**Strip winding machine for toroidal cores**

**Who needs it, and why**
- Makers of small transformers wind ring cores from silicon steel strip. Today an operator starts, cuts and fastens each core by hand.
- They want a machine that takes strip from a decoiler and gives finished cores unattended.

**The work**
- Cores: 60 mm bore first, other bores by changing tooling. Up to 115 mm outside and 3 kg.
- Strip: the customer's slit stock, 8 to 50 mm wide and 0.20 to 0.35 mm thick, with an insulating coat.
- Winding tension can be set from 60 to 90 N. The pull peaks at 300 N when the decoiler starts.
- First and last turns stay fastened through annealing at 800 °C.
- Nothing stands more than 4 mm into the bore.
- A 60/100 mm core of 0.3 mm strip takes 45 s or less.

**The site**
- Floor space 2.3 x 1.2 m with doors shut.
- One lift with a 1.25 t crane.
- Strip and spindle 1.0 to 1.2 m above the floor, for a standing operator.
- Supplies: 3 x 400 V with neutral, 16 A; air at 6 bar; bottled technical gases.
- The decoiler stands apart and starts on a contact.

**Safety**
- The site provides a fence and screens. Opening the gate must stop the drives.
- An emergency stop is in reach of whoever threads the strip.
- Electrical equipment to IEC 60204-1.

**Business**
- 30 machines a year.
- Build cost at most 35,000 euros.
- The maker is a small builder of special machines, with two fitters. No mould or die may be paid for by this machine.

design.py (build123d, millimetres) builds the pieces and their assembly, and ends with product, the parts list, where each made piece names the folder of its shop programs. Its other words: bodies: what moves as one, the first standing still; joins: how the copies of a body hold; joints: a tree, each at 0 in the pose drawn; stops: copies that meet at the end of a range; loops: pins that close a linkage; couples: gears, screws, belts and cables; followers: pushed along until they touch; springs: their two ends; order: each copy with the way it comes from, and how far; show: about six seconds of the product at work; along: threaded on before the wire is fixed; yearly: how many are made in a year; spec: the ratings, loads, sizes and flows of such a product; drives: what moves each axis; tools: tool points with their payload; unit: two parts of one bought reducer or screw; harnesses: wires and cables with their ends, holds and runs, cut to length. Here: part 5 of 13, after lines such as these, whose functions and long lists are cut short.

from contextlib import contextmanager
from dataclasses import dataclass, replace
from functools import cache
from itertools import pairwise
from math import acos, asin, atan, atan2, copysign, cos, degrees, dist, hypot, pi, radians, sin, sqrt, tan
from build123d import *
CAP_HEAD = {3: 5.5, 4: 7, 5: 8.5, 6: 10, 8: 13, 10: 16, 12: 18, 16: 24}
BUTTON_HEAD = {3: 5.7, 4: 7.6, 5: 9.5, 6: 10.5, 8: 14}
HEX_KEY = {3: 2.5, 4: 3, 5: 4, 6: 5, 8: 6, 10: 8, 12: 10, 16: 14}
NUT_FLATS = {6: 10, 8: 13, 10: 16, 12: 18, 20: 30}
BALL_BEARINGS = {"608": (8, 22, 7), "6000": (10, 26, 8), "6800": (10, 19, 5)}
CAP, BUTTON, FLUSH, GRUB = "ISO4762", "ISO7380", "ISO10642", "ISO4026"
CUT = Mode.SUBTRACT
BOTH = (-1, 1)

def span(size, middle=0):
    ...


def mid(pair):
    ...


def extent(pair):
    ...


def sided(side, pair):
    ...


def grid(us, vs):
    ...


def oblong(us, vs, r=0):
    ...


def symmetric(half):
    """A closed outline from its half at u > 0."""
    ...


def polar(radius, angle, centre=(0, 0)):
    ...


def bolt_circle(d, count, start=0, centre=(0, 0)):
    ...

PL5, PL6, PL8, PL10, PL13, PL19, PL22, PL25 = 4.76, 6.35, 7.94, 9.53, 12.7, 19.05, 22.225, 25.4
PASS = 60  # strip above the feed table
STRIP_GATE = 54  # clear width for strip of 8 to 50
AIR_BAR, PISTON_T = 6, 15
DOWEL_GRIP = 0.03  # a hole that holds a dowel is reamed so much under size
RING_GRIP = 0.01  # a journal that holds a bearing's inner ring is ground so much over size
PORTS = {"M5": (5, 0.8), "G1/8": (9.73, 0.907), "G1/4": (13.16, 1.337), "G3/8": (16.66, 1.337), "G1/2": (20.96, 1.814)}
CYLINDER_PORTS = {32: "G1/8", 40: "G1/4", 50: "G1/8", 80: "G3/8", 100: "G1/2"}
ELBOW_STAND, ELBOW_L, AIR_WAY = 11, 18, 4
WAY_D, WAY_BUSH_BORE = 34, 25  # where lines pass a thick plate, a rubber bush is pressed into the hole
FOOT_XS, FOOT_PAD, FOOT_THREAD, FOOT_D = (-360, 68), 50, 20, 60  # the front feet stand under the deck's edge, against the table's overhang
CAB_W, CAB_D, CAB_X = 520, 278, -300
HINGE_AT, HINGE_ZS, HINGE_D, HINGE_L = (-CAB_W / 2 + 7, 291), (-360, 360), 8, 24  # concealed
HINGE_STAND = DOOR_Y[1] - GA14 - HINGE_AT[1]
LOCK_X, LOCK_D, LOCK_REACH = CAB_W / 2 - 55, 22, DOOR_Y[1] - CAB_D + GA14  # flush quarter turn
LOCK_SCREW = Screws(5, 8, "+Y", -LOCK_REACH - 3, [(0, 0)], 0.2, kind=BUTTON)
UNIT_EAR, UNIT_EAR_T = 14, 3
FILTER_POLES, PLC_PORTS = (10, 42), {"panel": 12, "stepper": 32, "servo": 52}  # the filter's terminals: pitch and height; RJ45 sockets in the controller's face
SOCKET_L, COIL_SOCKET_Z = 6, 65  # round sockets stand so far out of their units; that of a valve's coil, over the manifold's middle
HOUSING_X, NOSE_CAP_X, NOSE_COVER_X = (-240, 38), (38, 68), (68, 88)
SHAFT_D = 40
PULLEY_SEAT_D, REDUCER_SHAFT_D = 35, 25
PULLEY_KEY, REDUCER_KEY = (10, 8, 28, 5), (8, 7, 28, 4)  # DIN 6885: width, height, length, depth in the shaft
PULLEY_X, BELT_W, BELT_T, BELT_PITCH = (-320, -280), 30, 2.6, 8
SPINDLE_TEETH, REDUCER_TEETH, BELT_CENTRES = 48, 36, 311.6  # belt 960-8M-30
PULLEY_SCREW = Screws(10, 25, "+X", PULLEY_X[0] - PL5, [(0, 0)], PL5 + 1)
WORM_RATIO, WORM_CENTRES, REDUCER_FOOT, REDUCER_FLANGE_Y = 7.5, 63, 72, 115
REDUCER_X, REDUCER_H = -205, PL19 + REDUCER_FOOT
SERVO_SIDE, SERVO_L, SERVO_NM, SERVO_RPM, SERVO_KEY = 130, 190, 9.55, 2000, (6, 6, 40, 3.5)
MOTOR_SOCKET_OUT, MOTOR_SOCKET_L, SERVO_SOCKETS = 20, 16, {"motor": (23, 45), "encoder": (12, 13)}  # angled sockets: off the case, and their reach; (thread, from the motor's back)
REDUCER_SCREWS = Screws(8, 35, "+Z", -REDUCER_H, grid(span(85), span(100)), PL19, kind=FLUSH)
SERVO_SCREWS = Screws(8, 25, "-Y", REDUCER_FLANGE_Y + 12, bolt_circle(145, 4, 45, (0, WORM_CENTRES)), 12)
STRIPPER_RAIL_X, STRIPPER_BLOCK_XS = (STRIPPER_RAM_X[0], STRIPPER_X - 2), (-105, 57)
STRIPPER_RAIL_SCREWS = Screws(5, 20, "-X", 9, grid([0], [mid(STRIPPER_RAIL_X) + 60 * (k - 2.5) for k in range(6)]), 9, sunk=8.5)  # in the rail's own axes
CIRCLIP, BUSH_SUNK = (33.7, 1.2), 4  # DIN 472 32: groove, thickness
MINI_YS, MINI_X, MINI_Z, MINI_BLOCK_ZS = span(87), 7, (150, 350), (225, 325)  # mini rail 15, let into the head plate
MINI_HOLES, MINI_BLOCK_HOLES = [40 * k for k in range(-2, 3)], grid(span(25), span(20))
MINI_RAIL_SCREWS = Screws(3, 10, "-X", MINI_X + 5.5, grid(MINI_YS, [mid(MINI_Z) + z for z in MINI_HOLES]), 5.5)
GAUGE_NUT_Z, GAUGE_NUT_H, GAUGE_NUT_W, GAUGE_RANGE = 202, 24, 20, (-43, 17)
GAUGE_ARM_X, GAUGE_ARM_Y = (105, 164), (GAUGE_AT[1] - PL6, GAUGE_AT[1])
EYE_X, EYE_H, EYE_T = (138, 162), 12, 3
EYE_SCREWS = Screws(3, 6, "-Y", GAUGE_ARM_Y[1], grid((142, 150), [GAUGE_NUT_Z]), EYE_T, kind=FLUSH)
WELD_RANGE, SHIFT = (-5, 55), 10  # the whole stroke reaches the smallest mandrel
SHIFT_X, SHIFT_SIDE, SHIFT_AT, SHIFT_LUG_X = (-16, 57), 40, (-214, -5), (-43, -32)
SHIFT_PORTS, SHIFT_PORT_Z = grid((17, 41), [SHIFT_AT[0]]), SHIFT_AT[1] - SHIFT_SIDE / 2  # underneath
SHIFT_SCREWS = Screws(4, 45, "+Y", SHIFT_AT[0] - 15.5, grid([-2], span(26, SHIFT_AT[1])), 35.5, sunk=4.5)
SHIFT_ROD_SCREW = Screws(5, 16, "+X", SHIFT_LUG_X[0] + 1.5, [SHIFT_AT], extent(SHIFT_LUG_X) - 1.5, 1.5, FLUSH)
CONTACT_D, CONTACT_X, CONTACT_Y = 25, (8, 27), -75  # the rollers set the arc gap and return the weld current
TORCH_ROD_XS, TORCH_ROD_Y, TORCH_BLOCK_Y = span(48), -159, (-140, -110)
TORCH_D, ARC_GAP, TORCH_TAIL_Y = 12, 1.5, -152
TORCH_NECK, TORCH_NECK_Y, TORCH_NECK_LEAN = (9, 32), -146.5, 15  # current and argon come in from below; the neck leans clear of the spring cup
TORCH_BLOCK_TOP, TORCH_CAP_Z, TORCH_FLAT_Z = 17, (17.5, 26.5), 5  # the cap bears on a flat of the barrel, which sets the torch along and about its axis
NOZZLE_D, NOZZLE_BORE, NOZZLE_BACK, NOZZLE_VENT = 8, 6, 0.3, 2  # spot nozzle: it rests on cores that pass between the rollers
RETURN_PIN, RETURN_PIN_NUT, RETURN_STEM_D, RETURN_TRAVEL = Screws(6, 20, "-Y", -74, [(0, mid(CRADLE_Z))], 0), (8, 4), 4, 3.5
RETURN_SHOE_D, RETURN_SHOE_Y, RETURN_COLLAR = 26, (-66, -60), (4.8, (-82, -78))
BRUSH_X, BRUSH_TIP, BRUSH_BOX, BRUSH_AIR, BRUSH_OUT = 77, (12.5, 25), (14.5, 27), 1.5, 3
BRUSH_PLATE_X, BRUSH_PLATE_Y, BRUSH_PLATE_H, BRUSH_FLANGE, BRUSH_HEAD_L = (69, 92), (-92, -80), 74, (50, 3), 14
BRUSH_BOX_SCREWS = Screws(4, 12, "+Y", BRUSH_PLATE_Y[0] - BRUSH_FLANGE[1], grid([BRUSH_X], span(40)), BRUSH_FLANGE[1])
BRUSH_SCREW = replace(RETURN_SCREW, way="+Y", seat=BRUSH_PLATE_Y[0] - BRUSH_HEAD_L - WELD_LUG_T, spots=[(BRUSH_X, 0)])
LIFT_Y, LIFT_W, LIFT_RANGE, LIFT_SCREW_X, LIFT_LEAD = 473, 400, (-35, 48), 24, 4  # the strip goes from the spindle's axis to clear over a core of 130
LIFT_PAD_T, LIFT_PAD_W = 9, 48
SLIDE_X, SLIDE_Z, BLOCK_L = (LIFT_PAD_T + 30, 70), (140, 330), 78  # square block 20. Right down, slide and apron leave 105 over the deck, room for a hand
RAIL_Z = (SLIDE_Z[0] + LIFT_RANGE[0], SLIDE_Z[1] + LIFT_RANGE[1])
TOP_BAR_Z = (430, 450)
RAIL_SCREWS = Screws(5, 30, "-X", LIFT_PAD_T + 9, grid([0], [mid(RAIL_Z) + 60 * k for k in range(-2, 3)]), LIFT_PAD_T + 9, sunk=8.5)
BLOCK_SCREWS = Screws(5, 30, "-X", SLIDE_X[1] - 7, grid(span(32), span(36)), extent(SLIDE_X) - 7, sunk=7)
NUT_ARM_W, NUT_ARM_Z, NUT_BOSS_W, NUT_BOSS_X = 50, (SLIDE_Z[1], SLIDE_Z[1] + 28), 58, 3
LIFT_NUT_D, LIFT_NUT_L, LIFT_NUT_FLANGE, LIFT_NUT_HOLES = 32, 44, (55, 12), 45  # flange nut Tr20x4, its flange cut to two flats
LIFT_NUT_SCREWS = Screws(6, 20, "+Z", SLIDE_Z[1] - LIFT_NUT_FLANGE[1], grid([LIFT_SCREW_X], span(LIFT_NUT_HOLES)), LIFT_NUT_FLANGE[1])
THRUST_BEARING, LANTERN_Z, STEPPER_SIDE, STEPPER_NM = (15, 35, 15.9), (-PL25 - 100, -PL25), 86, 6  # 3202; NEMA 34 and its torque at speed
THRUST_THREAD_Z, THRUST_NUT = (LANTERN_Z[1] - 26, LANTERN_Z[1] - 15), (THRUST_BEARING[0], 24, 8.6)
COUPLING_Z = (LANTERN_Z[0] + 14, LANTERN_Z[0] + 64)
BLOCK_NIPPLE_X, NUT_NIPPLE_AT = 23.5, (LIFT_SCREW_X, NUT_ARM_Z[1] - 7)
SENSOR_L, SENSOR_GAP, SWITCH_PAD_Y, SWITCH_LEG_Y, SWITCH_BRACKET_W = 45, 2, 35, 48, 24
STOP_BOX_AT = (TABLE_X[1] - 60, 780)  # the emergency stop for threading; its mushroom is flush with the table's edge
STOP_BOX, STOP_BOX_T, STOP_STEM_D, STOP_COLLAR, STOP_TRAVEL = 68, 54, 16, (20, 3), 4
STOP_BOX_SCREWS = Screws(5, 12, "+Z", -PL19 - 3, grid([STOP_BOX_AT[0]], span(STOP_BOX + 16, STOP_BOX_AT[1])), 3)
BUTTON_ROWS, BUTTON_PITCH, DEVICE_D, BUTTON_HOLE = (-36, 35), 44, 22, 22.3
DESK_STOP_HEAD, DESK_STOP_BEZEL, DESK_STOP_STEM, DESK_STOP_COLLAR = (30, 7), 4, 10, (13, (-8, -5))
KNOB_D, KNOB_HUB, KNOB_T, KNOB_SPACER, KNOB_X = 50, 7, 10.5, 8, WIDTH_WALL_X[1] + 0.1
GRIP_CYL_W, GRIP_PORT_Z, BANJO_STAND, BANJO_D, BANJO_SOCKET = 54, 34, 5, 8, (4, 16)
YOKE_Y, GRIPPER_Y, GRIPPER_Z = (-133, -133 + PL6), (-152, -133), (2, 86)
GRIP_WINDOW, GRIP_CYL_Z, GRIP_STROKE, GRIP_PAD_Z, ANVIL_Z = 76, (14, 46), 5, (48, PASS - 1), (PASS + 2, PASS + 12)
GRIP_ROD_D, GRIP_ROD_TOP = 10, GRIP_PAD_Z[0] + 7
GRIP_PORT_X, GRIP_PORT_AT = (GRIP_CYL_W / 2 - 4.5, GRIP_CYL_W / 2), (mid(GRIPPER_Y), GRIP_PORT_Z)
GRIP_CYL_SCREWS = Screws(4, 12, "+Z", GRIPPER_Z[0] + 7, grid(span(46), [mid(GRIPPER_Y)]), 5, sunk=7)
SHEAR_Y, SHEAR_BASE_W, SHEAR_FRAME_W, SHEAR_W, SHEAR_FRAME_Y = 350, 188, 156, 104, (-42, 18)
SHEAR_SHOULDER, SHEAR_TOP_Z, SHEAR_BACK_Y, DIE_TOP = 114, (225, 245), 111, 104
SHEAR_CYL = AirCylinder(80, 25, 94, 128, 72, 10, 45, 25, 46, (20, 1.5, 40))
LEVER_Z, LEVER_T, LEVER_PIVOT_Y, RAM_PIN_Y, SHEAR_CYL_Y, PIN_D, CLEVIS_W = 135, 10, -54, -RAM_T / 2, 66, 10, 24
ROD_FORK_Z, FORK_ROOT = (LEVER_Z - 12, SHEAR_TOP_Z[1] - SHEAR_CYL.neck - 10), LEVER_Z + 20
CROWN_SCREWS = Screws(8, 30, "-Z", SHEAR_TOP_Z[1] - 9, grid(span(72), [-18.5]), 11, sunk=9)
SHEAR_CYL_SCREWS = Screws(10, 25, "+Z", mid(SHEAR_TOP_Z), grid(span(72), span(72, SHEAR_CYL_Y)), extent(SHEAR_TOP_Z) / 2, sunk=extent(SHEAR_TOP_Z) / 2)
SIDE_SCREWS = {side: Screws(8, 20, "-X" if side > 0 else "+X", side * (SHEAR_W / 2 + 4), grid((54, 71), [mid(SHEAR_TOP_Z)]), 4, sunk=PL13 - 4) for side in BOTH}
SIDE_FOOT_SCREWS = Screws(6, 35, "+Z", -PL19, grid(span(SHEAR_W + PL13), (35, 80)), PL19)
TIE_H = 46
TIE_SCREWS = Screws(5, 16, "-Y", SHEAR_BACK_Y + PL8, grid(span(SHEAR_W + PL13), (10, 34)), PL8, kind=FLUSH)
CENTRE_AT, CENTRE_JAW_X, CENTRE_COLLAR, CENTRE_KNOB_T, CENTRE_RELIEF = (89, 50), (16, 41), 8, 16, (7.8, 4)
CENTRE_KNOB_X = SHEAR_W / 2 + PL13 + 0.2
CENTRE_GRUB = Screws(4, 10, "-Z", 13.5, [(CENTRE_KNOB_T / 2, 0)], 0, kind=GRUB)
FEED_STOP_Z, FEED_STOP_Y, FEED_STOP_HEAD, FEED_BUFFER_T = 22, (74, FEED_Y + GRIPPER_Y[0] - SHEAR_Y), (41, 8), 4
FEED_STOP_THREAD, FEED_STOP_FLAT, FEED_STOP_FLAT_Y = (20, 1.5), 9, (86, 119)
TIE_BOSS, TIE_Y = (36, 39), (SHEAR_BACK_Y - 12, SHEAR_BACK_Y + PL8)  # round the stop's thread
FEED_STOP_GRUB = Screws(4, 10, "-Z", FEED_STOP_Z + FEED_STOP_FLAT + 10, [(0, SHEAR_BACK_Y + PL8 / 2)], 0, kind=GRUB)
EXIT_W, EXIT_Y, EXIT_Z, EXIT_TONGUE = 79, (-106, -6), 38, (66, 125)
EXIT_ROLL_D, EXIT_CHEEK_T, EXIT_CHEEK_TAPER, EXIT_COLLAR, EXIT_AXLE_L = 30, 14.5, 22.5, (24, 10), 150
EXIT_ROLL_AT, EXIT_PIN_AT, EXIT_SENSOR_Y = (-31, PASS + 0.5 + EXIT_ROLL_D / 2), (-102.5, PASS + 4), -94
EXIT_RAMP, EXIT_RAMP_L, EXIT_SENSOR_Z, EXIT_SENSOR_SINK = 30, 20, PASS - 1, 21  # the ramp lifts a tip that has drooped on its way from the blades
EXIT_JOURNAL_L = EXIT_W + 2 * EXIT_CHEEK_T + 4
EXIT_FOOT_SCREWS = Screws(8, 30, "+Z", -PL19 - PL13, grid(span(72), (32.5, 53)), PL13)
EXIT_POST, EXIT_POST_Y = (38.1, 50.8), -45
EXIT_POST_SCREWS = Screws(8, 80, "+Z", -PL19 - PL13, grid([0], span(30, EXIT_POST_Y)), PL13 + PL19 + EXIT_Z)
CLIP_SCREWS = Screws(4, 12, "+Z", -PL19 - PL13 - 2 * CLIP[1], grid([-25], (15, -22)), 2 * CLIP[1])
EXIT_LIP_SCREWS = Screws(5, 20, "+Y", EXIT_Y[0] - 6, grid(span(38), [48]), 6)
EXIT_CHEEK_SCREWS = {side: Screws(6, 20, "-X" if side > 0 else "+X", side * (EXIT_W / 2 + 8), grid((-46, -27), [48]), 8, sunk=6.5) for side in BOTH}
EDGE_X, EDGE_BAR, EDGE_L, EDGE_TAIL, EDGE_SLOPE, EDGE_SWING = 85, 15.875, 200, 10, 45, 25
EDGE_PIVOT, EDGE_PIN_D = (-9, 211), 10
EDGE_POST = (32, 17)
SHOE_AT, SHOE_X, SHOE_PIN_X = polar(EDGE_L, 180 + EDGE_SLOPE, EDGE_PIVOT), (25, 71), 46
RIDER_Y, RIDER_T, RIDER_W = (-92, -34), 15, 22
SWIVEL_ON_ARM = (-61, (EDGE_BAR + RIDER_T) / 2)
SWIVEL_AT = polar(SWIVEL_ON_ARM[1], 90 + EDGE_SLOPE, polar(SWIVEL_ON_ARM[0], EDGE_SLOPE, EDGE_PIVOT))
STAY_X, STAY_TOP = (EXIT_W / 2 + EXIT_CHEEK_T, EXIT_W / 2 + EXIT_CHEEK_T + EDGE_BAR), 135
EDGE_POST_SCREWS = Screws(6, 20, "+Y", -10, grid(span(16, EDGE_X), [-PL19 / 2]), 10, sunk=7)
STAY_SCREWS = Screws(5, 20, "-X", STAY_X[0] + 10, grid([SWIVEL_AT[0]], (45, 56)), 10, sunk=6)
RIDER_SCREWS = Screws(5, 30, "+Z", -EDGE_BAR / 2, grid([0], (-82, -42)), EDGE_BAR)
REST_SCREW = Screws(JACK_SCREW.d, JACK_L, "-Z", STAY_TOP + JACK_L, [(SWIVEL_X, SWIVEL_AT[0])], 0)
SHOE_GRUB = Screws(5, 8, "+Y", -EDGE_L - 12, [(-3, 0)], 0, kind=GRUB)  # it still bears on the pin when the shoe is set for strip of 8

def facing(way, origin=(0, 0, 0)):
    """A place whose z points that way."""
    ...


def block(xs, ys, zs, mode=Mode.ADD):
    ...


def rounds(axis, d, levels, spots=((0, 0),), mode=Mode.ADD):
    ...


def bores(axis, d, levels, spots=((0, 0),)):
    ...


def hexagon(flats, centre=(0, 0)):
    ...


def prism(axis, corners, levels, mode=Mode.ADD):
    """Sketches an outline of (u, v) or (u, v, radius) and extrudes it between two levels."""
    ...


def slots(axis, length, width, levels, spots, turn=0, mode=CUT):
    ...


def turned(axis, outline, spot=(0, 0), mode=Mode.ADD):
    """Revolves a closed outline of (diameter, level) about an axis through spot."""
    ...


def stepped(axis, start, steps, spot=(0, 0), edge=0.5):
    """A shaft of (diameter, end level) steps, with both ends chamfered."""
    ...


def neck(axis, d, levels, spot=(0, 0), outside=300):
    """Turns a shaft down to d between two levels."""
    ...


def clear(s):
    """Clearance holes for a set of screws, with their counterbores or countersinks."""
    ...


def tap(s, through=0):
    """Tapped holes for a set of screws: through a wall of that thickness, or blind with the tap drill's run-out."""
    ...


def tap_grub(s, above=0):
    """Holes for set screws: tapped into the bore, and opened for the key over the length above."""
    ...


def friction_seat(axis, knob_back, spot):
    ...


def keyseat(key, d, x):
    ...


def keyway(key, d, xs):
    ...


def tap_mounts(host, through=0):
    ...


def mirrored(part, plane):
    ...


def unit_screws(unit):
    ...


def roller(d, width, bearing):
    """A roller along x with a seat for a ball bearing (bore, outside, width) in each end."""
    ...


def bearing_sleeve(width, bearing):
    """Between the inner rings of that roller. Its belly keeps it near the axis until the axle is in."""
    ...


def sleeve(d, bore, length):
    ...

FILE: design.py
def make_rod_fork():
    with BuildPart() as p:
        block(span(32), span(32), ROD_FORK_Z)
        block(span(LEVER_T + 0.2), span(32), (ROD_FORK_Z[0], FORK_ROOT), CUT)
        bores("Z", SHEAR_CYL.end[0], (FORK_ROOT + 1, ROD_FORK_Z[1]))
        bores("Z", SHEAR_CYL.end[0] - SHEAR_CYL.end[1], (FORK_ROOT, ROD_FORK_Z[1]))
        bores("X", PIN_D - DOWEL_GRIP, span(32), [(0, LEVER_Z)])
    return p.part


def make_shear_crown():
    with BuildPart() as p:
        block(span(SHEAR_W), (SHEAR_FRAME_Y[0], SHEAR_CYL_Y + SHEAR_CYL.side / 2), SHEAR_TOP_Z)
        bores("Z", SHEAR_CYL.spigot + 0.2, SHEAR_TOP_Z, [(0, SHEAR_CYL_Y)])  # ISO mounting 80
        clear(SHEAR_CYL_SCREWS)
        clear(CROWN_SCREWS)
        for screws in SIDE_SCREWS.values():
            tap(screws)
    return p.part


def make_front_shear_side():
    back, top, nose, ledge = SHEAR_FRAME_Y[1], SHEAR_TOP_Z[1], 2, (81, 72)
    with BuildPart() as p:
        prism("X", [(back, 0), (SHEAR_BACK_Y, 0), (SHEAR_BACK_Y, ledge[1]), (*ledge, 5), (ledge[0], top), (nose + 43, top), (nose, top - 43),
                    (nose, SHEAR_SHOULDER + 17), (back, SHEAR_SHOULDER + 1)], (SHEAR_W / 2, SHEAR_W / 2 + PL13))
        bores("X", 8, (0, SHEAR_W), [CENTRE_AT])
        friction_seat("X", CENTRE_KNOB_X, CENTRE_AT)
        bores("Z", 4, (CENTRE_AT[1], ledge[1]), [((SHEAR_W + PL13) / 2, CENTRE_AT[0])])  # oil hole
        clear(SIDE_SCREWS[1])
        tap(SIDE_FOOT_SCREWS)
        tap(TIE_SCREWS)
    return p.part


def make_rear_shear_side():
    with BuildPart() as p:
        add(make_front_shear_side())
        mirror(about=Plane.YZ, mode=Mode.REPLACE)
        tap_mounts("Rear shear side", PL13)
    return p.part


def make_shear_tie():
    ys = (SHEAR_BACK_Y, SHEAR_BACK_Y + PL8)
    with BuildPart() as p:
        block(span(SHEAR_W + 2 * PL13), ys, (0, TIE_H))
        block(span(TIE_BOSS[0]), TIE_Y, (0, TIE_BOSS[1]))
        bores("Y", FEED_STOP_THREAD[0], TIE_Y, [(0, FEED_STOP_Z)])
        tap_grub(FEED_STOP_GRUB, above=TIE_H)
        clear(TIE_SCREWS)
    return p.part


def make_feed_stop():
    """Its head is knurled. It is drawn right in; screwed out by up to 25, it shortens the stroke until three bring the strip from the blades into the mandrel's slot."""
    face = FEED_STOP_Y[1] - FEED_BUFFER_T
    with BuildPart() as p:
        stepped("Y", FEED_STOP_Y[0], [(FEED_STOP_THREAD[0], face - FEED_STOP_HEAD[1]), (FEED_STOP_HEAD[0], face)], edge=1)
        block(span(FEED_STOP_THREAD[0]), FEED_STOP_FLAT_Y, (FEED_STOP_FLAT, FEED_STOP_THREAD[0]), CUT)
    return p.part


def make_feed_buffer():
    with BuildPart() as p:
        rounds("Y", 34, (-FEED_BUFFER_T, 0))
    return p.part


def make_front_centre_jaw():
    """It rides on the tie's top edge."""
    with BuildPart() as p:
        prism("Z", [(CENTRE_JAW_X[0], 79), (CENTRE_JAW_X[1], 79), (CENTRE_JAW_X[1], 130), (CENTRE_JAW_X[0], 130, 3)], (TIE_H - 6, PASS + 10))
        block(CENTRE_JAW_X, (SHEAR_BACK_Y - 0.05, SHEAR_BACK_Y + PL8 + 0.05), (0, TIE_H + 0.03), CUT)
        bores("X", 10, CENTRE_JAW_X, [CENTRE_AT])
    return p.part


def make_rear_centre_jaw():
    """Its thread is left-handed."""
    return mirrored(make_front_centre_jaw(), Plane.YZ)


def make_centre_screw():
    """The thread toward -x is left-handed."""
    end, wall, half = CENTRE_KNOB_X + CENTRE_KNOB_T, SHEAR_W / 2 - 0.1, CENTRE_COLLAR / 2
    with BuildPart() as p:
        stepped("X", -end, [(7.95, -wall), (10, -half), (14, half), (10, wall), (7.95, end)])
        for side in BOTH:
            neck("X", CENTRE_RELIEF[0], sided(side, (half, half + CENTRE_RELIEF[1])))
            block(sided(side, (CENTRE_KNOB_X + 3, end)), span(8), (CENTRE_GRUB.seat - CENTRE_GRUB.length, 4), CUT)
    return p.part


def make_centre_knob():
    """Its rim is knurled."""
    with BuildPart() as p:
        stepped("X", 0, [(KNOB_D, CENTRE_KNOB_T)], edge=1.5)
        bores("X", 8, (0, CENTRE_KNOB_T))
        tap_grub(CENTRE_GRUB, above=KNOB_D / 2)
    return p.part

# ---------------------------------------------------------------- exit guide and edge arm
def make_exit_foot():
    half, tip = EXIT_TONGUE[0] / 2, -EXIT_TONGUE[1]
    with BuildPart() as p:
        prism("Z", symmetric([(half, tip, 2), (half, 2), (50, 19), (50, 67, 5)]), (-PL19 - PL13, -PL19))
        bores("Z", WAY_D, (-PL19 - PL13, -PL19), [(0, EXIT_SENSOR_Y)])  # for the sensor's plug
        tap(CLIP_SCREWS, PL13)
        clear(EXIT_FOOT_SCREWS)
        clear(EXIT_POST_SCREWS)
    return p.part


def make_exit_post():
    with BuildPart() as p:
        block(span(EXIT_POST[0]), span(EXIT_POST[1], EXIT_POST_Y), (-PL19, EXIT_Z))
        clear(EXIT_POST_SCREWS)
    return p.part


def make_exit_guide():
    """Strip of any width rides on the land in the middle, and its tip meets no step."""
    half, gate, floor, top = EXIT_W / 2, STRIP_GATE / 2 + 2, PASS - 3, PASS + 9
    with BuildPart() as p:
        prism("Y", symmetric([(half, EXIT_Z), (half, top - 2), (half - 2, top), (gate, top), (gate, floor), (15, floor), (12, PASS)]), EXIT_Y)
        prism("X", [(EXIT_Y[1] - EXIT_RAMP_L, PASS), (EXIT_Y[1], PASS - EXIT_RAMP_L * tan(radians(EXIT_RAMP))), (EXIT_Y[1], PASS)], span(2 * gate), CUT)
        block(span(EXIT_W), span(EXIT_ROLL_D, EXIT_ROLL_AT[0]), (PASS, top), CUT)
        bores("X", 4 - DOWEL_GRIP, span(EXIT_W), [EXIT_PIN_AT])
        bores("Z", 12, (EXIT_Z, top), [(0, EXIT_SENSOR_Y)])  # sensor M12x1
        turned("Z", [(0, PASS), (EXIT_SENSOR_SINK, PASS), (0, PASS - EXIT_SENSOR_SINK / 2)], (0, EXIT_SENSOR_Y), CUT)
        for screws in (EXIT_POST_SCREWS, EXIT_LIP_SCREWS, *EXIT_CHEEK_SCREWS.values()):
            tap(screws)
    return p.part


def make_exit_lip():
    with BuildPart() as p:
        prism("X", [(EXIT_LIP_SCREWS.seat, EXIT_Z), (EXIT_Y[0], EXIT_Z), (EXIT_Y[0], PASS, 1), (EXIT_LIP_SCREWS.seat, PASS, 3)], span(70))
        clear(EXIT_LIP_SCREWS)
    return p.part


def exit_cheek(side):
    (y, z), inner, outer, ear, tip = EXIT_ROLL_AT, EXIT_W / 2, STAY_X[0], 11, -75
    prism("X", [(tip, EXIT_Z), (y + 14, EXIT_Z), (y + 14, PASS + 2), (y + ear, PASS + 5, 7), (y + ear, z + ear, 10), (y - ear, z + ear, 10), (y - ear, PASS + 2, 7), (tip, PASS + 2)], sided(side, (inner, outer)))
    prism("Z", [(side * inner, tip), (side * outer, tip), (side * outer, tip + EXIT_CHEEK_T * tan(radians(EXIT_CHEEK_TAPER)))], (EXIT_Z, z), CUT)
    bores("X", 10.03, sided(side, (inner, outer)), [EXIT_ROLL_AT])
    clear(EXIT_CHEEK_SCREWS[side])


def make_front_exit_cheek():
    with BuildPart() as p:
        exit_cheek(1)
        tap(STAY_SCREWS, EXIT_CHEEK_T)
    return p.part


def make_rear_exit_cheek():
    with BuildPart() as p:
        exit_cheek(-1)
    return p.part


def make_exit_roller():
    with BuildPart() as p:
        roller(EXIT_ROLL_D, EXIT_W - 1, BALL_BEARINGS["6800"])
    return p.part


def make_exit_sleeve():
    with BuildPart() as p:
        bearing_sleeve(EXIT_W - 1, BALL_BEARINGS["6800"])
    return p.part


def make_exit_axle():
    with BuildPart() as p:
        stepped("X", -EXIT_AXLE_L / 2, [(10, -EXIT_JOURNAL_L / 2), (10 + RING_GRIP, EXIT_JOURNAL_L / 2), (10, EXIT_AXLE_L / 2)], edge=1)
    return p.part


def make_exit_collar():
    with BuildPart() as p:
        sleeve(EXIT_COLLAR[0], 10.2, EXIT_COLLAR[1])
    return p.part


def make_edge_post():
    """When the arm is swung up, its tail lies flat on a land in the slot's floor."""
    (w, t), top, raised = EDGE_POST, EDGE_PIVOT[1] + 10, EDGE_SLOPE - EDGE_SWING
    knee = polar(2.5, raised, polar(EDGE_BAR / 2, raised - 90, EDGE_PIVOT))
    low, high = polar(-30, EDGE_SLOPE, knee), polar(10, raised, knee)
    with BuildPart() as p:
        prism("X", [(-t, -PL19), (0, -PL19), (0, top, 6), (-t, top, 6)], span(w, EDGE_X))
        prism("X", [low, knee, high, (high[0], top), (low[0], top)], span(EDGE_BAR + 0.1, EDGE_X), CUT)
        bores("X", EDGE_PIN_D + 0.03, span(w, EDGE_X), [EDGE_PIVOT])  # the pin runs in both cheeks, which holds the shoe within 0.25
        clear(EDGE_POST_SCREWS)
    return p.part


def make_edge_arm():
    """Drawn level, about its pivot."""
    with BuildPart() as p:
        block(span(EDGE_BAR), (SHOE_GRUB.seat, EDGE_TAIL), span(EDGE_BAR))
        bores("X", EDGE_PIN_D - DOWEL_GRIP, span(EDGE_BAR))
        bores("X", 8.03, span(EDGE_BAR), [(-EDGE_L, 0)])
        clear(RIDER_SCREWS)
        tap_grub(SHOE_GRUB)
    return p.part


def make_edge_rider():
    xs = (EDGE_BAR / 2 - RIDER_W, EDGE_BAR / 2)
    with BuildPart() as p:
        block(xs, RIDER_Y, span(RIDER_T, SWIVEL_ON_ARM[1]))
        bores("X", 8, xs, [SWIVEL_ON_ARM])
        tap(RIDER_SCREWS, RIDER_T)
    return p.part


def make_rest_swivel():
    """It is turned until the rest screw stands upright, and then pressed home."""
    with BuildPart() as p:
        block(span(EDGE_BAR), span(EDGE_BAR), span(EDGE_BAR))
        stepped("X", 0, [(8.04, EDGE_BAR / 2 + 18)])
        bores("Z", REST_SCREW.d, span(EDGE_BAR))
    return p.part


def make_rest_post():
    with BuildPart() as p:
        block(STAY_X, span(EDGE_BAR, SWIVEL_AT[0]), (EXIT_Z, STAY_TOP))
        clear(STAY_SCREWS)
    return p.part


def make_edge_shoe():
    """Its end face guides the strip's front edge on to the core."""
    with BuildPart() as p:
        prism("X", [(7, -18), (7, 5), (5, 7), (-5, 7), (-7, 5), (-7, -4, 5), (-11, -8, 5), (-32, -8), (-34, -10), (-34, -18)], SHOE_X)
        bores("X", 8 - DOWEL_GRIP, (SHOE_PIN_X - 2, SHOE_X[1]))
    return p.part


# ---------------------------------------------------------------- bought parts, modelled simply
def make_screw(kind, d, length):
    tip = [(0, -length), (d - min(0.24 * d, 1.2), -length), (d, min(0.12 * d, 0.6) - length)]
    if kind == CAP:
        head = [(d, 0), (CAP_HEAD[d], 0), (CAP_HEAD[d], 0.9 * d), (CAP_HEAD[d] - 0.18 * d, d), (0, d)]
    elif kind == BUTTON:
        head = [(d, 0), (BUTTON_HEAD[d], 0), (BUTTON_HEAD[d], 0.08 * d), (0.9 * BUTTON_HEAD[d], 0.22 * d), (0.85 * d, 0.55 * d), (0, 0.55 * d)]
    else:
        head = [(d, -0.62 * d), (2.24 * d, 0), (0, 0)] if kind == FLUSH else [(d, 0), (0, 0)]
    with BuildPart() as p:
        turned("Z", tip + head)
        key = HEX_KEY[d] * {CAP: 1, BUTTON: 0.8, FLUSH: 0.8, GRUB: 0.6}[kind]
        prism("Z", hexagon(key), (head[-1][1] - 0.45 * d, head[-1][1]), CUT)
    return p.part


def make_nut(d, height):
    with BuildPart() as p:
        prism("Z", hexagon(NUT_FLATS[d]), (0, height))
        bores("Z", d, (0, height))
    return p.part


def make_ring(bore, d, width):
    with BuildPart() as p:
        rounds("Z", d, (0, width))
        bores("Z", bore, (0, width))
    return p.part


def make_bearing_ring(sizes, outer):
    bore, d, width = sizes
    race = round(bore + 0.32 * (d - bore), 1)
    return make_ring(race + 0.1, d, width) if outer else make_ring(bore, race, width)


def make_taper_ring(sizes, outer, rings):
    """The cone's back lies on z = 0, and the cup's back a whole width above it."""
    (_, d, width), (cone, cup) = sizes, rings
    with BuildPart() as p:
        add(make_bearing_ring(sizes, outer))
        bores("Z", d + 2, (0, width - cup) if outer else (cone, width))
    return p.part


def make_dowel(d, length):
    with BuildPart() as p:
        stepped("Z", 0, [(d, length)], edge=0.1 * d)
    return p.part


def make_key(key):
    with BuildPart() as p:
        slots("Z", key[2], key[0], (0, key[1]), [(0, 0)], mode=Mode.ADD)
    return p.part


def make_lock_nut(bore, d, width):
    with BuildPart() as p:
        add(make_ring(bore, d, width))
        with PolarLocations(d / 2, 4):
            block(span(4), span(5), (0, width), CUT)
    return p.part


def make_square_nut():
    with BuildPart() as p:
        block(span(10), span(10), (0, 5))
        bores("Z", 6, (0, 5))
    return p.part


def make_flanged_bush():
    with BuildPart() as p:
        stepped("Z", -extent(TOP_BAR_Z), [(24.04, 0), (30, 2)])
        bores("Z", 20.05, (-extent(TOP_BAR_Z), 2))
    return p.part


def make_circlip():
    d, t = CIRCLIP
    with BuildPart() as p:
        rounds("Z", d, (0, t))
        bores("Z", d - 6, (0, t), [(0.6, 0)])
        block((0, d), span(6), (0, t), CUT)
    return p.part


def make_levelling_foot():
    with BuildPart() as p:
        turned("Z", [(0, 0), (FOOT_D, 0), (FOOT_D, 10), (34, 20), (FOOT_THREAD, 20), (FOOT_THREAD, 110), (0, 110)])
        prism("Z", hexagon(24), (20, 30))
    return p.part


def port_levels(c):
    inset = 0.15 * (c.dead - PISTON_T) + 3
    return (-inset, inset - c.dead - c.stroke)


def make_cylinder_case(c, socket_way, socket_z):
    """z = 0 is the front face, and the rod leaves toward +z."""
    length, cap, corners = c.dead + c.stroke, (c.dead - PISTON_T) / 2, grid(span(c.square), span(c.square))
    with BuildPart() as p:
        prism("Z", oblong(span(c.side - 2), span(c.side - 2), c.side / 6), (-length, 0))
        for zs in ((-length, -length + 0.6 * cap), (-0.6 * cap, 0)):
            prism("Z", oblong(span(c.side), span(c.side), 3), zs)
        chamfer(p.edges().group_by(Axis.Z)[0], 1.5)
        for side in BOTH:
            block(span(5), sided(side, (c.side / 2 - 4, c.side / 2)), (-length + 0.6 * cap, -0.6 * cap), CUT)  # switch grooves
        with Locations(facing(socket_way, (0, 0, socket_z))):
            rounds("Z", 8, (c.side / 2 - 4, c.side / 2 + SOCKET_L))  # connector M8
        if c.spigot:
            rounds("Z", c.spigot, (-length - 4, c.spigot / 2.5))
        else:
            bores("Z", 7, (-length, -length + 3))
            with PolarLocations(c.side / 2 - 1.5, 4):  # a compact cylinder's grooves run right through
                bores("Z", 4.5, (-length, 0), grid([0], span(c.square / 2)))
        bores("Z", c.bore, (-length + cap, -cap))
        bores("Z", c.rod + 0.06, (-cap, c.neck))
        bores("Z", c.tap, (-17, 0), corners)
        bores("Z", 1.7 * c.tap, (-length, -length + 3), corners)
        rounds("Z", 1.5 * c.tap, (-length + 0.5, -length + 3), corners)  # the tie bolts' socket heads
        for corner in corners:
            prism("Z", hexagon(1.1 * c.tap, corner), (-length, -length + 4), CUT)
        bores("Z", c.tap, (-length, -length + 16), corners)
        bores("X", PORTS[CYLINDER_PORTS[c.bore]][0], (c.side / 2 - 8, c.side / 2), grid([0], port_levels(c)))
        bores("X", AIR_WAY, ((c.bore + c.rod) / 4 - 1, c.side / 2), grid([0], port_levels(c)))
        bores("Z", AIR_WAY + 1, (port_levels(c)[1] - 3, port_levels(c)[0] + 3), [((c.bore + c.rod) / 4, 0)])
    return p.part


def make_cylinder_rod(c):
    """Drawn retracted."""
    back = -(c.dead + PISTON_T) / 2 - c.stroke
    with BuildPart() as p:
        stepped("Z", back, [(c.bore - 0.06, back + PISTON_T), (c.rod, c.neck), (c.end[0], c.neck + c.end[2])])
    return p.part


def make_grip_cylinder():
    at, floor = [(0, mid(GRIPPER_Y))], GRIP_CYL_Z[0] + 14
    with BuildPart() as p:
        block(span(GRIP_CYL_W), span(extent(GRIPPER_Y) - 1, mid(GRIPPER_Y)), GRIP_CYL_Z)
        slots("Z", 36, 14, (floor, floor + 8 + GRIP_STROKE), at)
        bores("Z", GRIP_ROD_D + 0.06, (floor, GRIP_CYL_Z[1]), at)
        for side, z in zip(BOTH, (floor - 0.5, floor + 7.5 + GRIP_STROKE)):
            bores("X", PORTS["M5"][0], sided(side, GRIP_PORT_X), [GRIP_PORT_AT])
            bores("X", 1.8, sided(side, (20.5, GRIP_PORT_X[0])), [GRIP_PORT_AT])
            bores("Z", 2, (GRIP_PORT_Z - side * 1.5, z + side * 1.5), [(side * 20.5, mid(GRIPPER_Y))])
            bores("X", 1.8, sided(side, (12, 20.5)), [(mid(GRIPPER_Y), z)])
        tap(GRIP_CYL_SCREWS)
    return p.part


def make_grip_rod():
    at, floor = [(0, mid(GRIPPER_Y))], GRIP_CYL_Z[0] + 14
    with BuildPart() as p:
        slots("Z", 35.94, 13.94, (floor, floor + 8), at, mode=Mode.ADD)
        rounds("Z", GRIP_ROD_D, (floor, GRIP_ROD_TOP), at)
    return p.part


def make_shift_cylinder():
    (front, back), (y, z), cap = SHIFT_X, SHIFT_AT, 13
    with BuildPart() as p:
        prism("X", oblong(span(SHIFT_SIDE, y), span(SHIFT_SIDE, z), 3), (front, back - cap))
        prism("X", oblong(span(SHIFT_SIDE - 1, y), span(SHIFT_SIDE - 1, z), 3), (back - cap, back))
        block(SHIFT_X, span(4, y - 4), (z + SHIFT_SIDE / 2 - 2, z + SHIFT_SIDE / 2), CUT)  # switch groove
        rounds("X", 8, (back, back + SOCKET_L), [SHIFT_AT])  # connector M8
        bores("X", 25, span(2 * SHIFT + PISTON_T, mid(SHIFT_X) + 5), [SHIFT_AT])
        bores("X", 10.06, (front, mid(SHIFT_X)), [SHIFT_AT])
        bores("Z", PORTS["M5"][0], (SHIFT_PORT_Z, SHIFT_PORT_Z + 5), SHIFT_PORTS)
        bores("X", 2, (8, SHIFT_PORTS[0][0]), [(y, SHIFT_PORT_Z + 5.2)])
        bores("Z", 2.4, (SHIFT_PORT_Z + 4, z), [(9.5, y), SHIFT_PORTS[1]])
        clear(SHIFT_SCREWS)
    return p.part


def make_shift_rod():
    with BuildPart() as p:
        rounds("X", 10, (SHIFT_LUG_X[1], mid(SHIFT_X)), [SHIFT_AT])
        rounds("X", 24.94, span(PISTON_T, mid(SHIFT_X) + 5), [SHIFT_AT])
        tap(SHIFT_ROD_SCREW)
    return p.part


def rail_section(width, height, play=0):
    """(x, y): the foot at x = 0, and a waist for the ball tracks."""
    half, waist = width / 2 + play, 0.33 * width + play
    side = [(0, half), (0.3 * height, half), (0.45 * height, waist), (0.6 * height, waist), (0.75 * height, half), (height + play, half)]
    return side + [(x, -y) for x, y in reversed(side)]


def make_lift_rail():
    with BuildPart() as p:
        prism("Z", rail_section(20, 17.5), RAIL_Z)
        with Locations((-LIFT_PAD_T, 0, 0)):
            clear(RAIL_SCREWS)
    return p.part


def make_stripper_rail():
    with BuildPart() as p:
        prism("Z", rail_section(20, 17.5), STRIPPER_RAIL_X)
        clear(STRIPPER_RAIL_SCREWS)
    return p.part


def make_rail_block():
    with BuildPart() as p:
        block((4.6, 30), span(44), span(52))
        block((4.6, 29), span(43), span(BLOCK_L))
        prism("Z", rail_section(20, 17.5, 0.03), span(BLOCK_L), CUT)
        bores("X", 5, (23, 30), BLOCK_SCREWS.spots)
        bores("Z", 6, (BLOCK_L / 2 - 8, BLOCK_L / 2), [(BLOCK_NIPPLE_X, 0)])
        bores("X", 2, (0, BLOCK_NIPPLE_X), [(0, BLOCK_L / 2 - 6.5)])
    return p.part


def make_mini_rail():
    with BuildPart() as p:
        prism("Z", rail_section(15, 10), span(extent(MINI_Z)))
        bores("X", 3.5, (0, 10), grid([0], MINI_HOLES))
        bores("X", 6, (MINI_RAIL_SCREWS.grip, 10), grid([0], MINI_HOLES))
    return p.part


def make_mini_block():
    with BuildPart() as p:
        block((4, 16), span(32), span(42))
        prism("Z", rail_section(15, 10, 0.03), span(42), CUT)
        bores("X", 3, (11.5, 16), MINI_BLOCK_HOLES)
    return p.part


def make_lift_screw():
    with BuildPart() as p:
        stepped("Z", mid(COUPLING_Z) + 2, [(12, THRUST_THREAD_Z[0]), (THRUST_BEARING[0], THRUST_THREAD_Z[1]), (THRUST_BEARING[0] + RING_GRIP, LANTERN_Z[1]), (20, TOP_BAR_Z[1] + 3)])
    return p.part


def make_lift_nut():
    at, flange, whole = [(LIFT_SCREW_X, 0)], (LIFT_NUT_SCREWS.seat, NUT_ARM_Z[0]), (LIFT_NUT_SCREWS.seat, LIFT_NUT_SCREWS.seat + LIFT_NUT_L)
    with BuildPart() as p:
        rounds("Z", LIFT_NUT_FLANGE[0], flange, at)
        block(span(LIFT_NUT_D + 1, LIFT_SCREW_X), span(NUT_BOSS_W), flange, Mode.INTERSECT)
        rounds("Z", LIFT_NUT_D, whole, at)
        bores("Z", 20.1, whole, at)
        clear(LIFT_NUT_SCREWS)
        bores("Y", 3, (-LIFT_NUT_D, 0), [NUT_NIPPLE_AT])
    return p.part


def make_coupling():
    with BuildPart() as p:
        stepped("Z", COUPLING_Z[0], [(40, mid(COUPLING_Z) - 6), (34, mid(COUPLING_Z) + 6), (40, COUPLING_Z[1])])
        bores("Z", 12, COUPLING_Z)
        bores("Z", 14, (COUPLING_Z[0], mid(COUPLING_Z)))
    return p.part


def make_motor_case(side, length, flange, spigot, holes, hole_d, shaft, sockets, look):
    """z = 0 is the flange's face; spigot is (diameter, height). Its sockets stand on the side at -x, and look that way along y."""
    with BuildPart() as p:
        block(span(side), span(side), (-length, 0))
        chamfer(p.edges().filter_by(Axis.Z), 0.32 * side)
        prism("Z", oblong(span(side), span(side), 5), (-flange, 0))
        rounds("Z", spigot[0], (0, spigot[1]))
        for d, level in sockets.values():
            block((-side / 2 - MOTOR_SOCKET_OUT - d / 2 - 1, 0), span(d + 2), span(d + 2, level - length))
            rounds("Y", d, sided(look, (0, MOTOR_SOCKET_L)), [(-side / 2 - MOTOR_SOCKET_OUT, level - length)])
        bores("Z", hole_d, (-flange, 0), holes)
        bores("Z", shaft + 0.06, (-20, spigot[1]))
        bores("Z", side / 2 + 0.5, (-60.05, -19.95))
    return p.part


def make_motor_shaft(side, shaft, length, key=None):
    with BuildPart() as p:
        stepped("Z", -60, [(side / 2, -20), (shaft, length)])
        if key:
            slots("Y", key[2], key[0], (0, shaft / 2 + key[1] - key[3]), [(0, length - 3 - key[2] / 2)], turn=90, mode=Mode.ADD)
    return p.part


def make_reducer_case():
    worm, top = [(0, WORM_CENTRES)], WORM_CENTRES + 39
    with BuildPart() as p:
        prism("X", oblong(span(2 * REDUCER_FOOT), (-REDUCER_FOOT, top), 10), span(106))
        with GridLocations(14, 1, 6, 1):  # cooling ribs
            block(span(8), span(2 * REDUCER_FOOT), (top - 8, top), CUT)
            for side in BOTH:
                block(span(8), sided(side, (REDUCER_FOOT - 8, REDUCER_FOOT)), (30 - REDUCER_FOOT, top), CUT)
        rounds("X", 80, span(112))
        rounds("Y", 76, (REDUCER_FOOT - 10, REDUCER_FLANGE_Y), worm)
        rounds("Y", 56, (-REDUCER_FOOT - 4, 10 - REDUCER_FOOT), worm)  # the worm's end cover
        stepped("Z", top - 10, [(28, top + 2), (16, top + 14)], (0, -30))  # breather
        prism("Y", oblong(span(SERVO_SIDE), span(SERVO_SIDE, WORM_CENTRES), 5), (REDUCER_FLANGE_Y - 20, REDUCER_FLANGE_Y))
        bores("Y", 110.05, (REDUCER_FLANGE_Y - 6.5, REDUCER_FLANGE_Y), worm)  # servo 130 input
        bores("Y", 32.06, (-55, REDUCER_FLANGE_Y - 9.95), worm)
        bores("Y", 29, (0, REDUCER_FLANGE_Y), worm)
        bores("X", 94.5, span(30.1))
        bores("X", 30.06, span(112))
        tap(REDUCER_SCREWS)
        tap(SERVO_SCREWS)
    return p.part


def make_reducer_worm():
    socket = (REDUCER_FLANGE_Y - 58, REDUCER_FLANGE_Y)
    with BuildPart() as p:
        rounds("Y", 32, (-54.95, REDUCER_FLANGE_Y - 10), [(0, WORM_CENTRES)])
        bores("Y", 22, socket, [(0, WORM_CENTRES)])
        block(span(SERVO_KEY[0]), socket, (WORM_CENTRES, WORM_CENTRES + 13.8), CUT)  # keyed hub 22
    return p.part


def make_reducer_output():
    with BuildPart() as p:
        stepped("X", PULLEY_X[0] + 1, [(REDUCER_SHAFT_D - 0.02, PULLEY_X[1]), (30, REDUCER_X - 15), (93, REDUCER_X + 15), (30, REDUCER_X + 56)])
        keyseat(REDUCER_KEY, REDUCER_SHAFT_D, mid(PULLEY_X))
        tap(PULLEY_SCREW)
    return p.part


def pulley_d(teeth):
    return teeth * BELT_PITCH / pi - 1.37


def make_pulley(teeth, bore, key, flanged):
    d = pulley_d(teeth)
    with BuildPart() as p:
        rounds("X", d, PULLEY_X)
        bores("X", 5, PULLEY_X, bolt_circle(d - 1.8, teeth))
        if flanged:
            for xs in ((PULLEY_X[0], PULLEY_X[0] + 3), (PULLEY_X[1] - 3, PULLEY_X[1])):
                rounds("X", d + 8, xs)
        bores("X", bore, PULLEY_X)
        keyway(key, bore, PULLEY_X)
    return p.part


def make_belt():
    """Drawn with the small pulley along +y."""
    big, small = pulley_d(SPINDLE_TEETH) / 2, pulley_d(REDUCER_TEETH) / 2
    lean, far = 90 - degrees(asin((big - small) / BELT_CENTRES)), (BELT_CENTRES, 0)
    with BuildPart() as p:
        with BuildSketch(Plane.YZ):
            for grow, mode in ((BELT_T, Mode.ADD), (0, CUT)):
                a, b = big + grow, small + grow
                with BuildLine():
                    ThreePointArc(polar(a, lean), polar(a, 180), polar(a, -lean))
                    Line(polar(a, -lean), polar(b, -lean, far))
                    ThreePointArc(polar(b, -lean, far), polar(b, 0, far), polar(b, lean, far))
                    Line(polar(b, lean, far), polar(a, lean))
                make_face(mode=mode)
        extrude(amount=BELT_W / 2, both=True)
    return p.part


def make_return_brush():
    """A flanged box; the spring inside presses the brush on the spindle."""
    (w, h), face, (ears, t) = BRUSH_BOX, BRUSH_PLATE_Y[0], BRUSH_FLANGE
    with BuildPart() as p:
        block(span(w, BRUSH_X), (face - BRUSH_HEAD_L, -SHAFT_D / 2 - BRUSH_OUT), span(h))
        block(span(w, BRUSH_X), (face - t, face), span(ears))
        block(span(BRUSH_TIP[0], BRUSH_X), (face, 0), span(BRUSH_TIP[1]))
        bores("X", SHAFT_D, NOSE_COVER_X)
        clear(BRUSH_BOX_SCREWS)
        tap(BRUSH_SCREW)
    return p.part


def make_return_pin():
    (flats, high), (d, ys), seat_y, spots = RETURN_PIN_NUT, RETURN_COLLAR, RETURN_PIN.seat, RETURN_PIN.spots
    with BuildPart() as p:
        rounds("Y", RETURN_PIN.d, (seat_y - RETURN_PIN.length, seat_y), spots)
        prism("Y", hexagon(flats, spots[0]), (seat_y, seat_y + high))
        bores("Y", RETURN_STEM_D + 0.05, (seat_y - RETURN_PIN.length + 1, seat_y + high), spots)
        bores("Y", d + 0.05, (ys[0] - RETURN_TRAVEL, ys[1]), spots)
    return p.part


def make_return_shoe():
    (d, (back, front)), (hub, face) = RETURN_COLLAR, RETURN_SHOE_Y
    with BuildPart() as p:
        stepped("Y", back - 6, [(RETURN_STEM_D, back), (d, front), (RETURN_STEM_D, hub), (10, face - 2.5), (RETURN_SHOE_D, face)], RETURN_PIN.spots[0])
    return p.part


def make_torch():
    tip, rim = (CONTACT_Y + CONTACT_D / 2 - back for back in (ARC_GAP, NOZZLE_BACK))
    with BuildPart() as p:
        turned("Y", [(0, TORCH_TAIL_Y), (TORCH_D, TORCH_TAIL_Y), (TORCH_D, TORCH_BLOCK_Y[1]), (TORCH_D + 2, TORCH_BLOCK_Y[1]), (TORCH_D + 2, -89), (TORCH_D - 1, -89), (TORCH_D - 1, -80),
                     (NOZZLE_D, -77), (NOZZLE_D, rim), (NOZZLE_BORE, rim), (NOZZLE_BORE, -77), (1.6, -77), (1.6, tip - 3), (0.3, tip), (0, tip)])
        block(span(NOZZLE_VENT), (tip + 0.2, rim), span(NOZZLE_D), CUT)
        block(span(TORCH_D), (TORCH_BLOCK_Y[0] - 0.1, TORCH_BLOCK_Y[1]), (TORCH_FLAT_Z, TORCH_D), CUT)
        with Locations(Pos(0, TORCH_NECK_Y, 0) * Rot(0, TORCH_NECK_LEAN, 0)):
            rounds("Z", TORCH_NECK[0], (-TORCH_NECK[1], 0))
    return p.part

def make_diameter_eye():
    with BuildPart() as p:
        block(span(extent(EYE_X) - 0.2, mid(EYE_X)), (GAUGE_ARM_Y[1] - EYE_T, GAUGE_ARM_Y[1]), span(EYE_H, GAUGE_NUT_Z))
        clear(EYE_SCREWS)
    return p.part


def make_inductive_sensor():
    with BuildPart() as p:
        stepped("Z", -SENSOR_L, [(10.5, 10 - SENSOR_L), (12, 0)])  # connector M12
    return p.part


def panel_device(bezel=11.5):
    """One-piece 22 device: bezel above z = 0, threaded neck and contacts under the panel."""
    stepped("Z", -45, [(20, -16), (DEVICE_D, 0), (25, bezel)], edge=1)


def make_push_button():
    with BuildPart() as p:
        panel_device()
    return p.part


def make_desk_stop():
    collar_d, (under, over) = DESK_STOP_COLLAR
    with BuildPart() as p:
        panel_device(DESK_STOP_BEZEL)
        bores("Z", DESK_STOP_STEM + 0.1, (over, DESK_STOP_BEZEL))
        bores("Z", collar_d + 0.1, (under - STOP_TRAVEL, over))
    return p.part


def make_desk_mushroom():
    (collar_d, (under, over)), (head_d, head_t), neck_top = DESK_STOP_COLLAR, DESK_STOP_HEAD, DESK_STOP_BEZEL + STOP_TRAVEL
    with BuildPart() as p:
        stepped("Z", under, [(collar_d, over), (DESK_STOP_STEM, neck_top), (head_d, neck_top + head_t)], edge=1.5)
    return p.part


def make_selector():
    with BuildPart() as p:
        panel_device()
        prism("Y", [(-11, 11.5), (12, 11.5), (14, 21, 2), (-11, 21, 2)], span(6))
    return p.part


def make_stop_box():
    """It hangs under z = 0, and faces +x."""
    face, at = STOP_BOX_T / 2, [(0, -STOP_BOX / 2)]
    with BuildPart() as p:
        prism("X", oblong(span(STOP_BOX), (-STOP_BOX, 0), 5), span(STOP_BOX_T))
        block(span(20), span(STOP_BOX + 30), (-3, 0))
        rounds("X", 29, (face, face + 10), at)
        rounds("X", 12, (-face - SOCKET_L, -face), at)  # connector M12
        bores("X", STOP_STEM_D + 0.1, (0, face + 10), at)
        bores("X", STOP_COLLAR[0] + 0.1, (-STOP_TRAVEL, STOP_COLLAR[1]), at)
        with Locations((-STOP_BOX_AT[0], -STOP_BOX_AT[1], PL19)):
            clear(STOP_BOX_SCREWS)
    return p.part


def make_stop_button():
    collar_d, collar_t = STOP_COLLAR
    with BuildPart() as p:
        turned("X", [(0, 0), (collar_d, 0), (collar_d, collar_t), (STOP_STEM_D, collar_t), (STOP_STEM_D, 43), (26, 43), (40, 48), (40, 55), (30, 59), (0, 60)], (0, -STOP_BOX / 2))
    return p.part


def make_hinge_leaf():
    """The half on the cabinet, about the hinge's axis."""
    zs = span(HINGE_L / 2 - 0.1)
    with BuildPart() as p:
        rounds("Z", HINGE_D, zs)
        block(span(HINGE_D), (CAB_D - HINGE_AT[1], 0), zs)
        bores("Z", 4.05, zs)
    return p.part


def make_hinge_fork():
    with BuildPart() as p:
        block((6, 10), (0, HINGE_STAND), span(HINGE_L))
        for side in BOTH:
            zs = sided(side, (HINGE_L / 4, HINGE_L / 2))
            rounds("Z", HINGE_D, zs)
            block((0, 10), (0, HINGE_STAND), zs)
        bores("Z", 4, span(HINGE_L))
    return p.part


def make_lock_body():
    """y = 0 is the door's outer face."""
    with BuildPart() as p:
        stepped("Y", -LOCK_REACH + 0.05, [(LOCK_D, 0), (28, 1)], edge=0.3)
        bores("Y", 12.05, (-LOCK_REACH, 1))
        bores("Y", 16.05, (-4.05, 1))
        prism("Y", [(-1.5, -1.5), (9, -1.5), (9, 3), (3, 9), (-1.5, 9)], (-14, -10), CUT)  # quarter-turn stop
    return p.part


def make_lock_insert():
    with BuildPart() as p:
        stepped("Y", -LOCK_REACH, [(12, -4), (16, 0.5)], edge=0.3)
        block(span(8), (LOCK_SCREW.seat + 0.2, -LOCK_REACH), span(8))
        block((0, 7.5), (-13.9, -10.1), span(3))
        block(span(12), (-2, 1), span(2), CUT)
        bores("Y", LOCK_SCREW.d, (LOCK_SCREW.seat, LOCK_SCREW.seat + 10))
    return p.part


def make_lock_cam():
    ys = (LOCK_SCREW.seat, -LOCK_REACH)
    with BuildPart() as p:
        slots("Y", 55, 18, ys, [(18.5, 0)], mode=Mode.ADD)
        block(span(8.05), ys, span(8.05), CUT)
    return p.part


def unit_ears(unit):
    """Units are drawn about the middle of their back, with y out of the plate."""
    screws = unit_screws(unit)
    for x in sorted({x for x, _ in screws.spots}):
        prism("Y", oblong(span(UNIT_EAR, x), span(unit.h + 2 * UNIT_EAR), 3), (0, UNIT_EAR_T))
    clear(screws)


def unit_box(unit):
    block(span(unit.w), (0, unit.depth), span(unit.h))
    unit_ears(unit)


def port_holes(port, axis, face, spots):
    """Ports in the face at that level, which looks away from the origin."""
    bores(axis, PORTS[port][0], port_depth(face), spots)


def port_depth(face):
    return (face, face - (8 if face > 0 else -8))


def make_drive(unit, sockets):
    """Its heat sink lies along one side; a display and keys are in front, and its sockets underneath."""
    with BuildPart() as p:
        unit_box(unit)
        for y in range(12, unit.depth - 30, 12):
            block((unit.w / 2 - 6, unit.w / 2), (y, y + 8), span(unit.h), CUT)
        block(span(0.6 * unit.w), (unit.depth - 1, unit.depth), span(16, unit.h / 2 - 22), CUT)
        rounds("Y", 7, (unit.depth, unit.depth + 1.5), grid((-12, 0, 12), [unit.h / 2 - 42]))
        for x, y, w in sockets.values():
            block(span(w, x), span(8, y), (-unit.h / 2, 1 - unit.h / 2), CUT)
    return p.part


def make_mains_filter(unit):
    with BuildPart() as p:
        unit_box(unit)
        for side in BOTH:
            block(span(unit.w), (unit.depth - 35, unit.depth), sided(side, (unit.h / 2 - 16, unit.h / 2)), CUT)
        with GridLocations(FILTER_POLES[0], 1, 5, 1):
            bores("Y", 6, (unit.depth - 38, unit.depth), grid([0], span(unit.h - 16)))
            for side in BOTH:
                bores("Z", 5, sided(side, (unit.h / 2 - 2, unit.h / 2)), [(0, FILTER_POLES[1])])
    return p.part
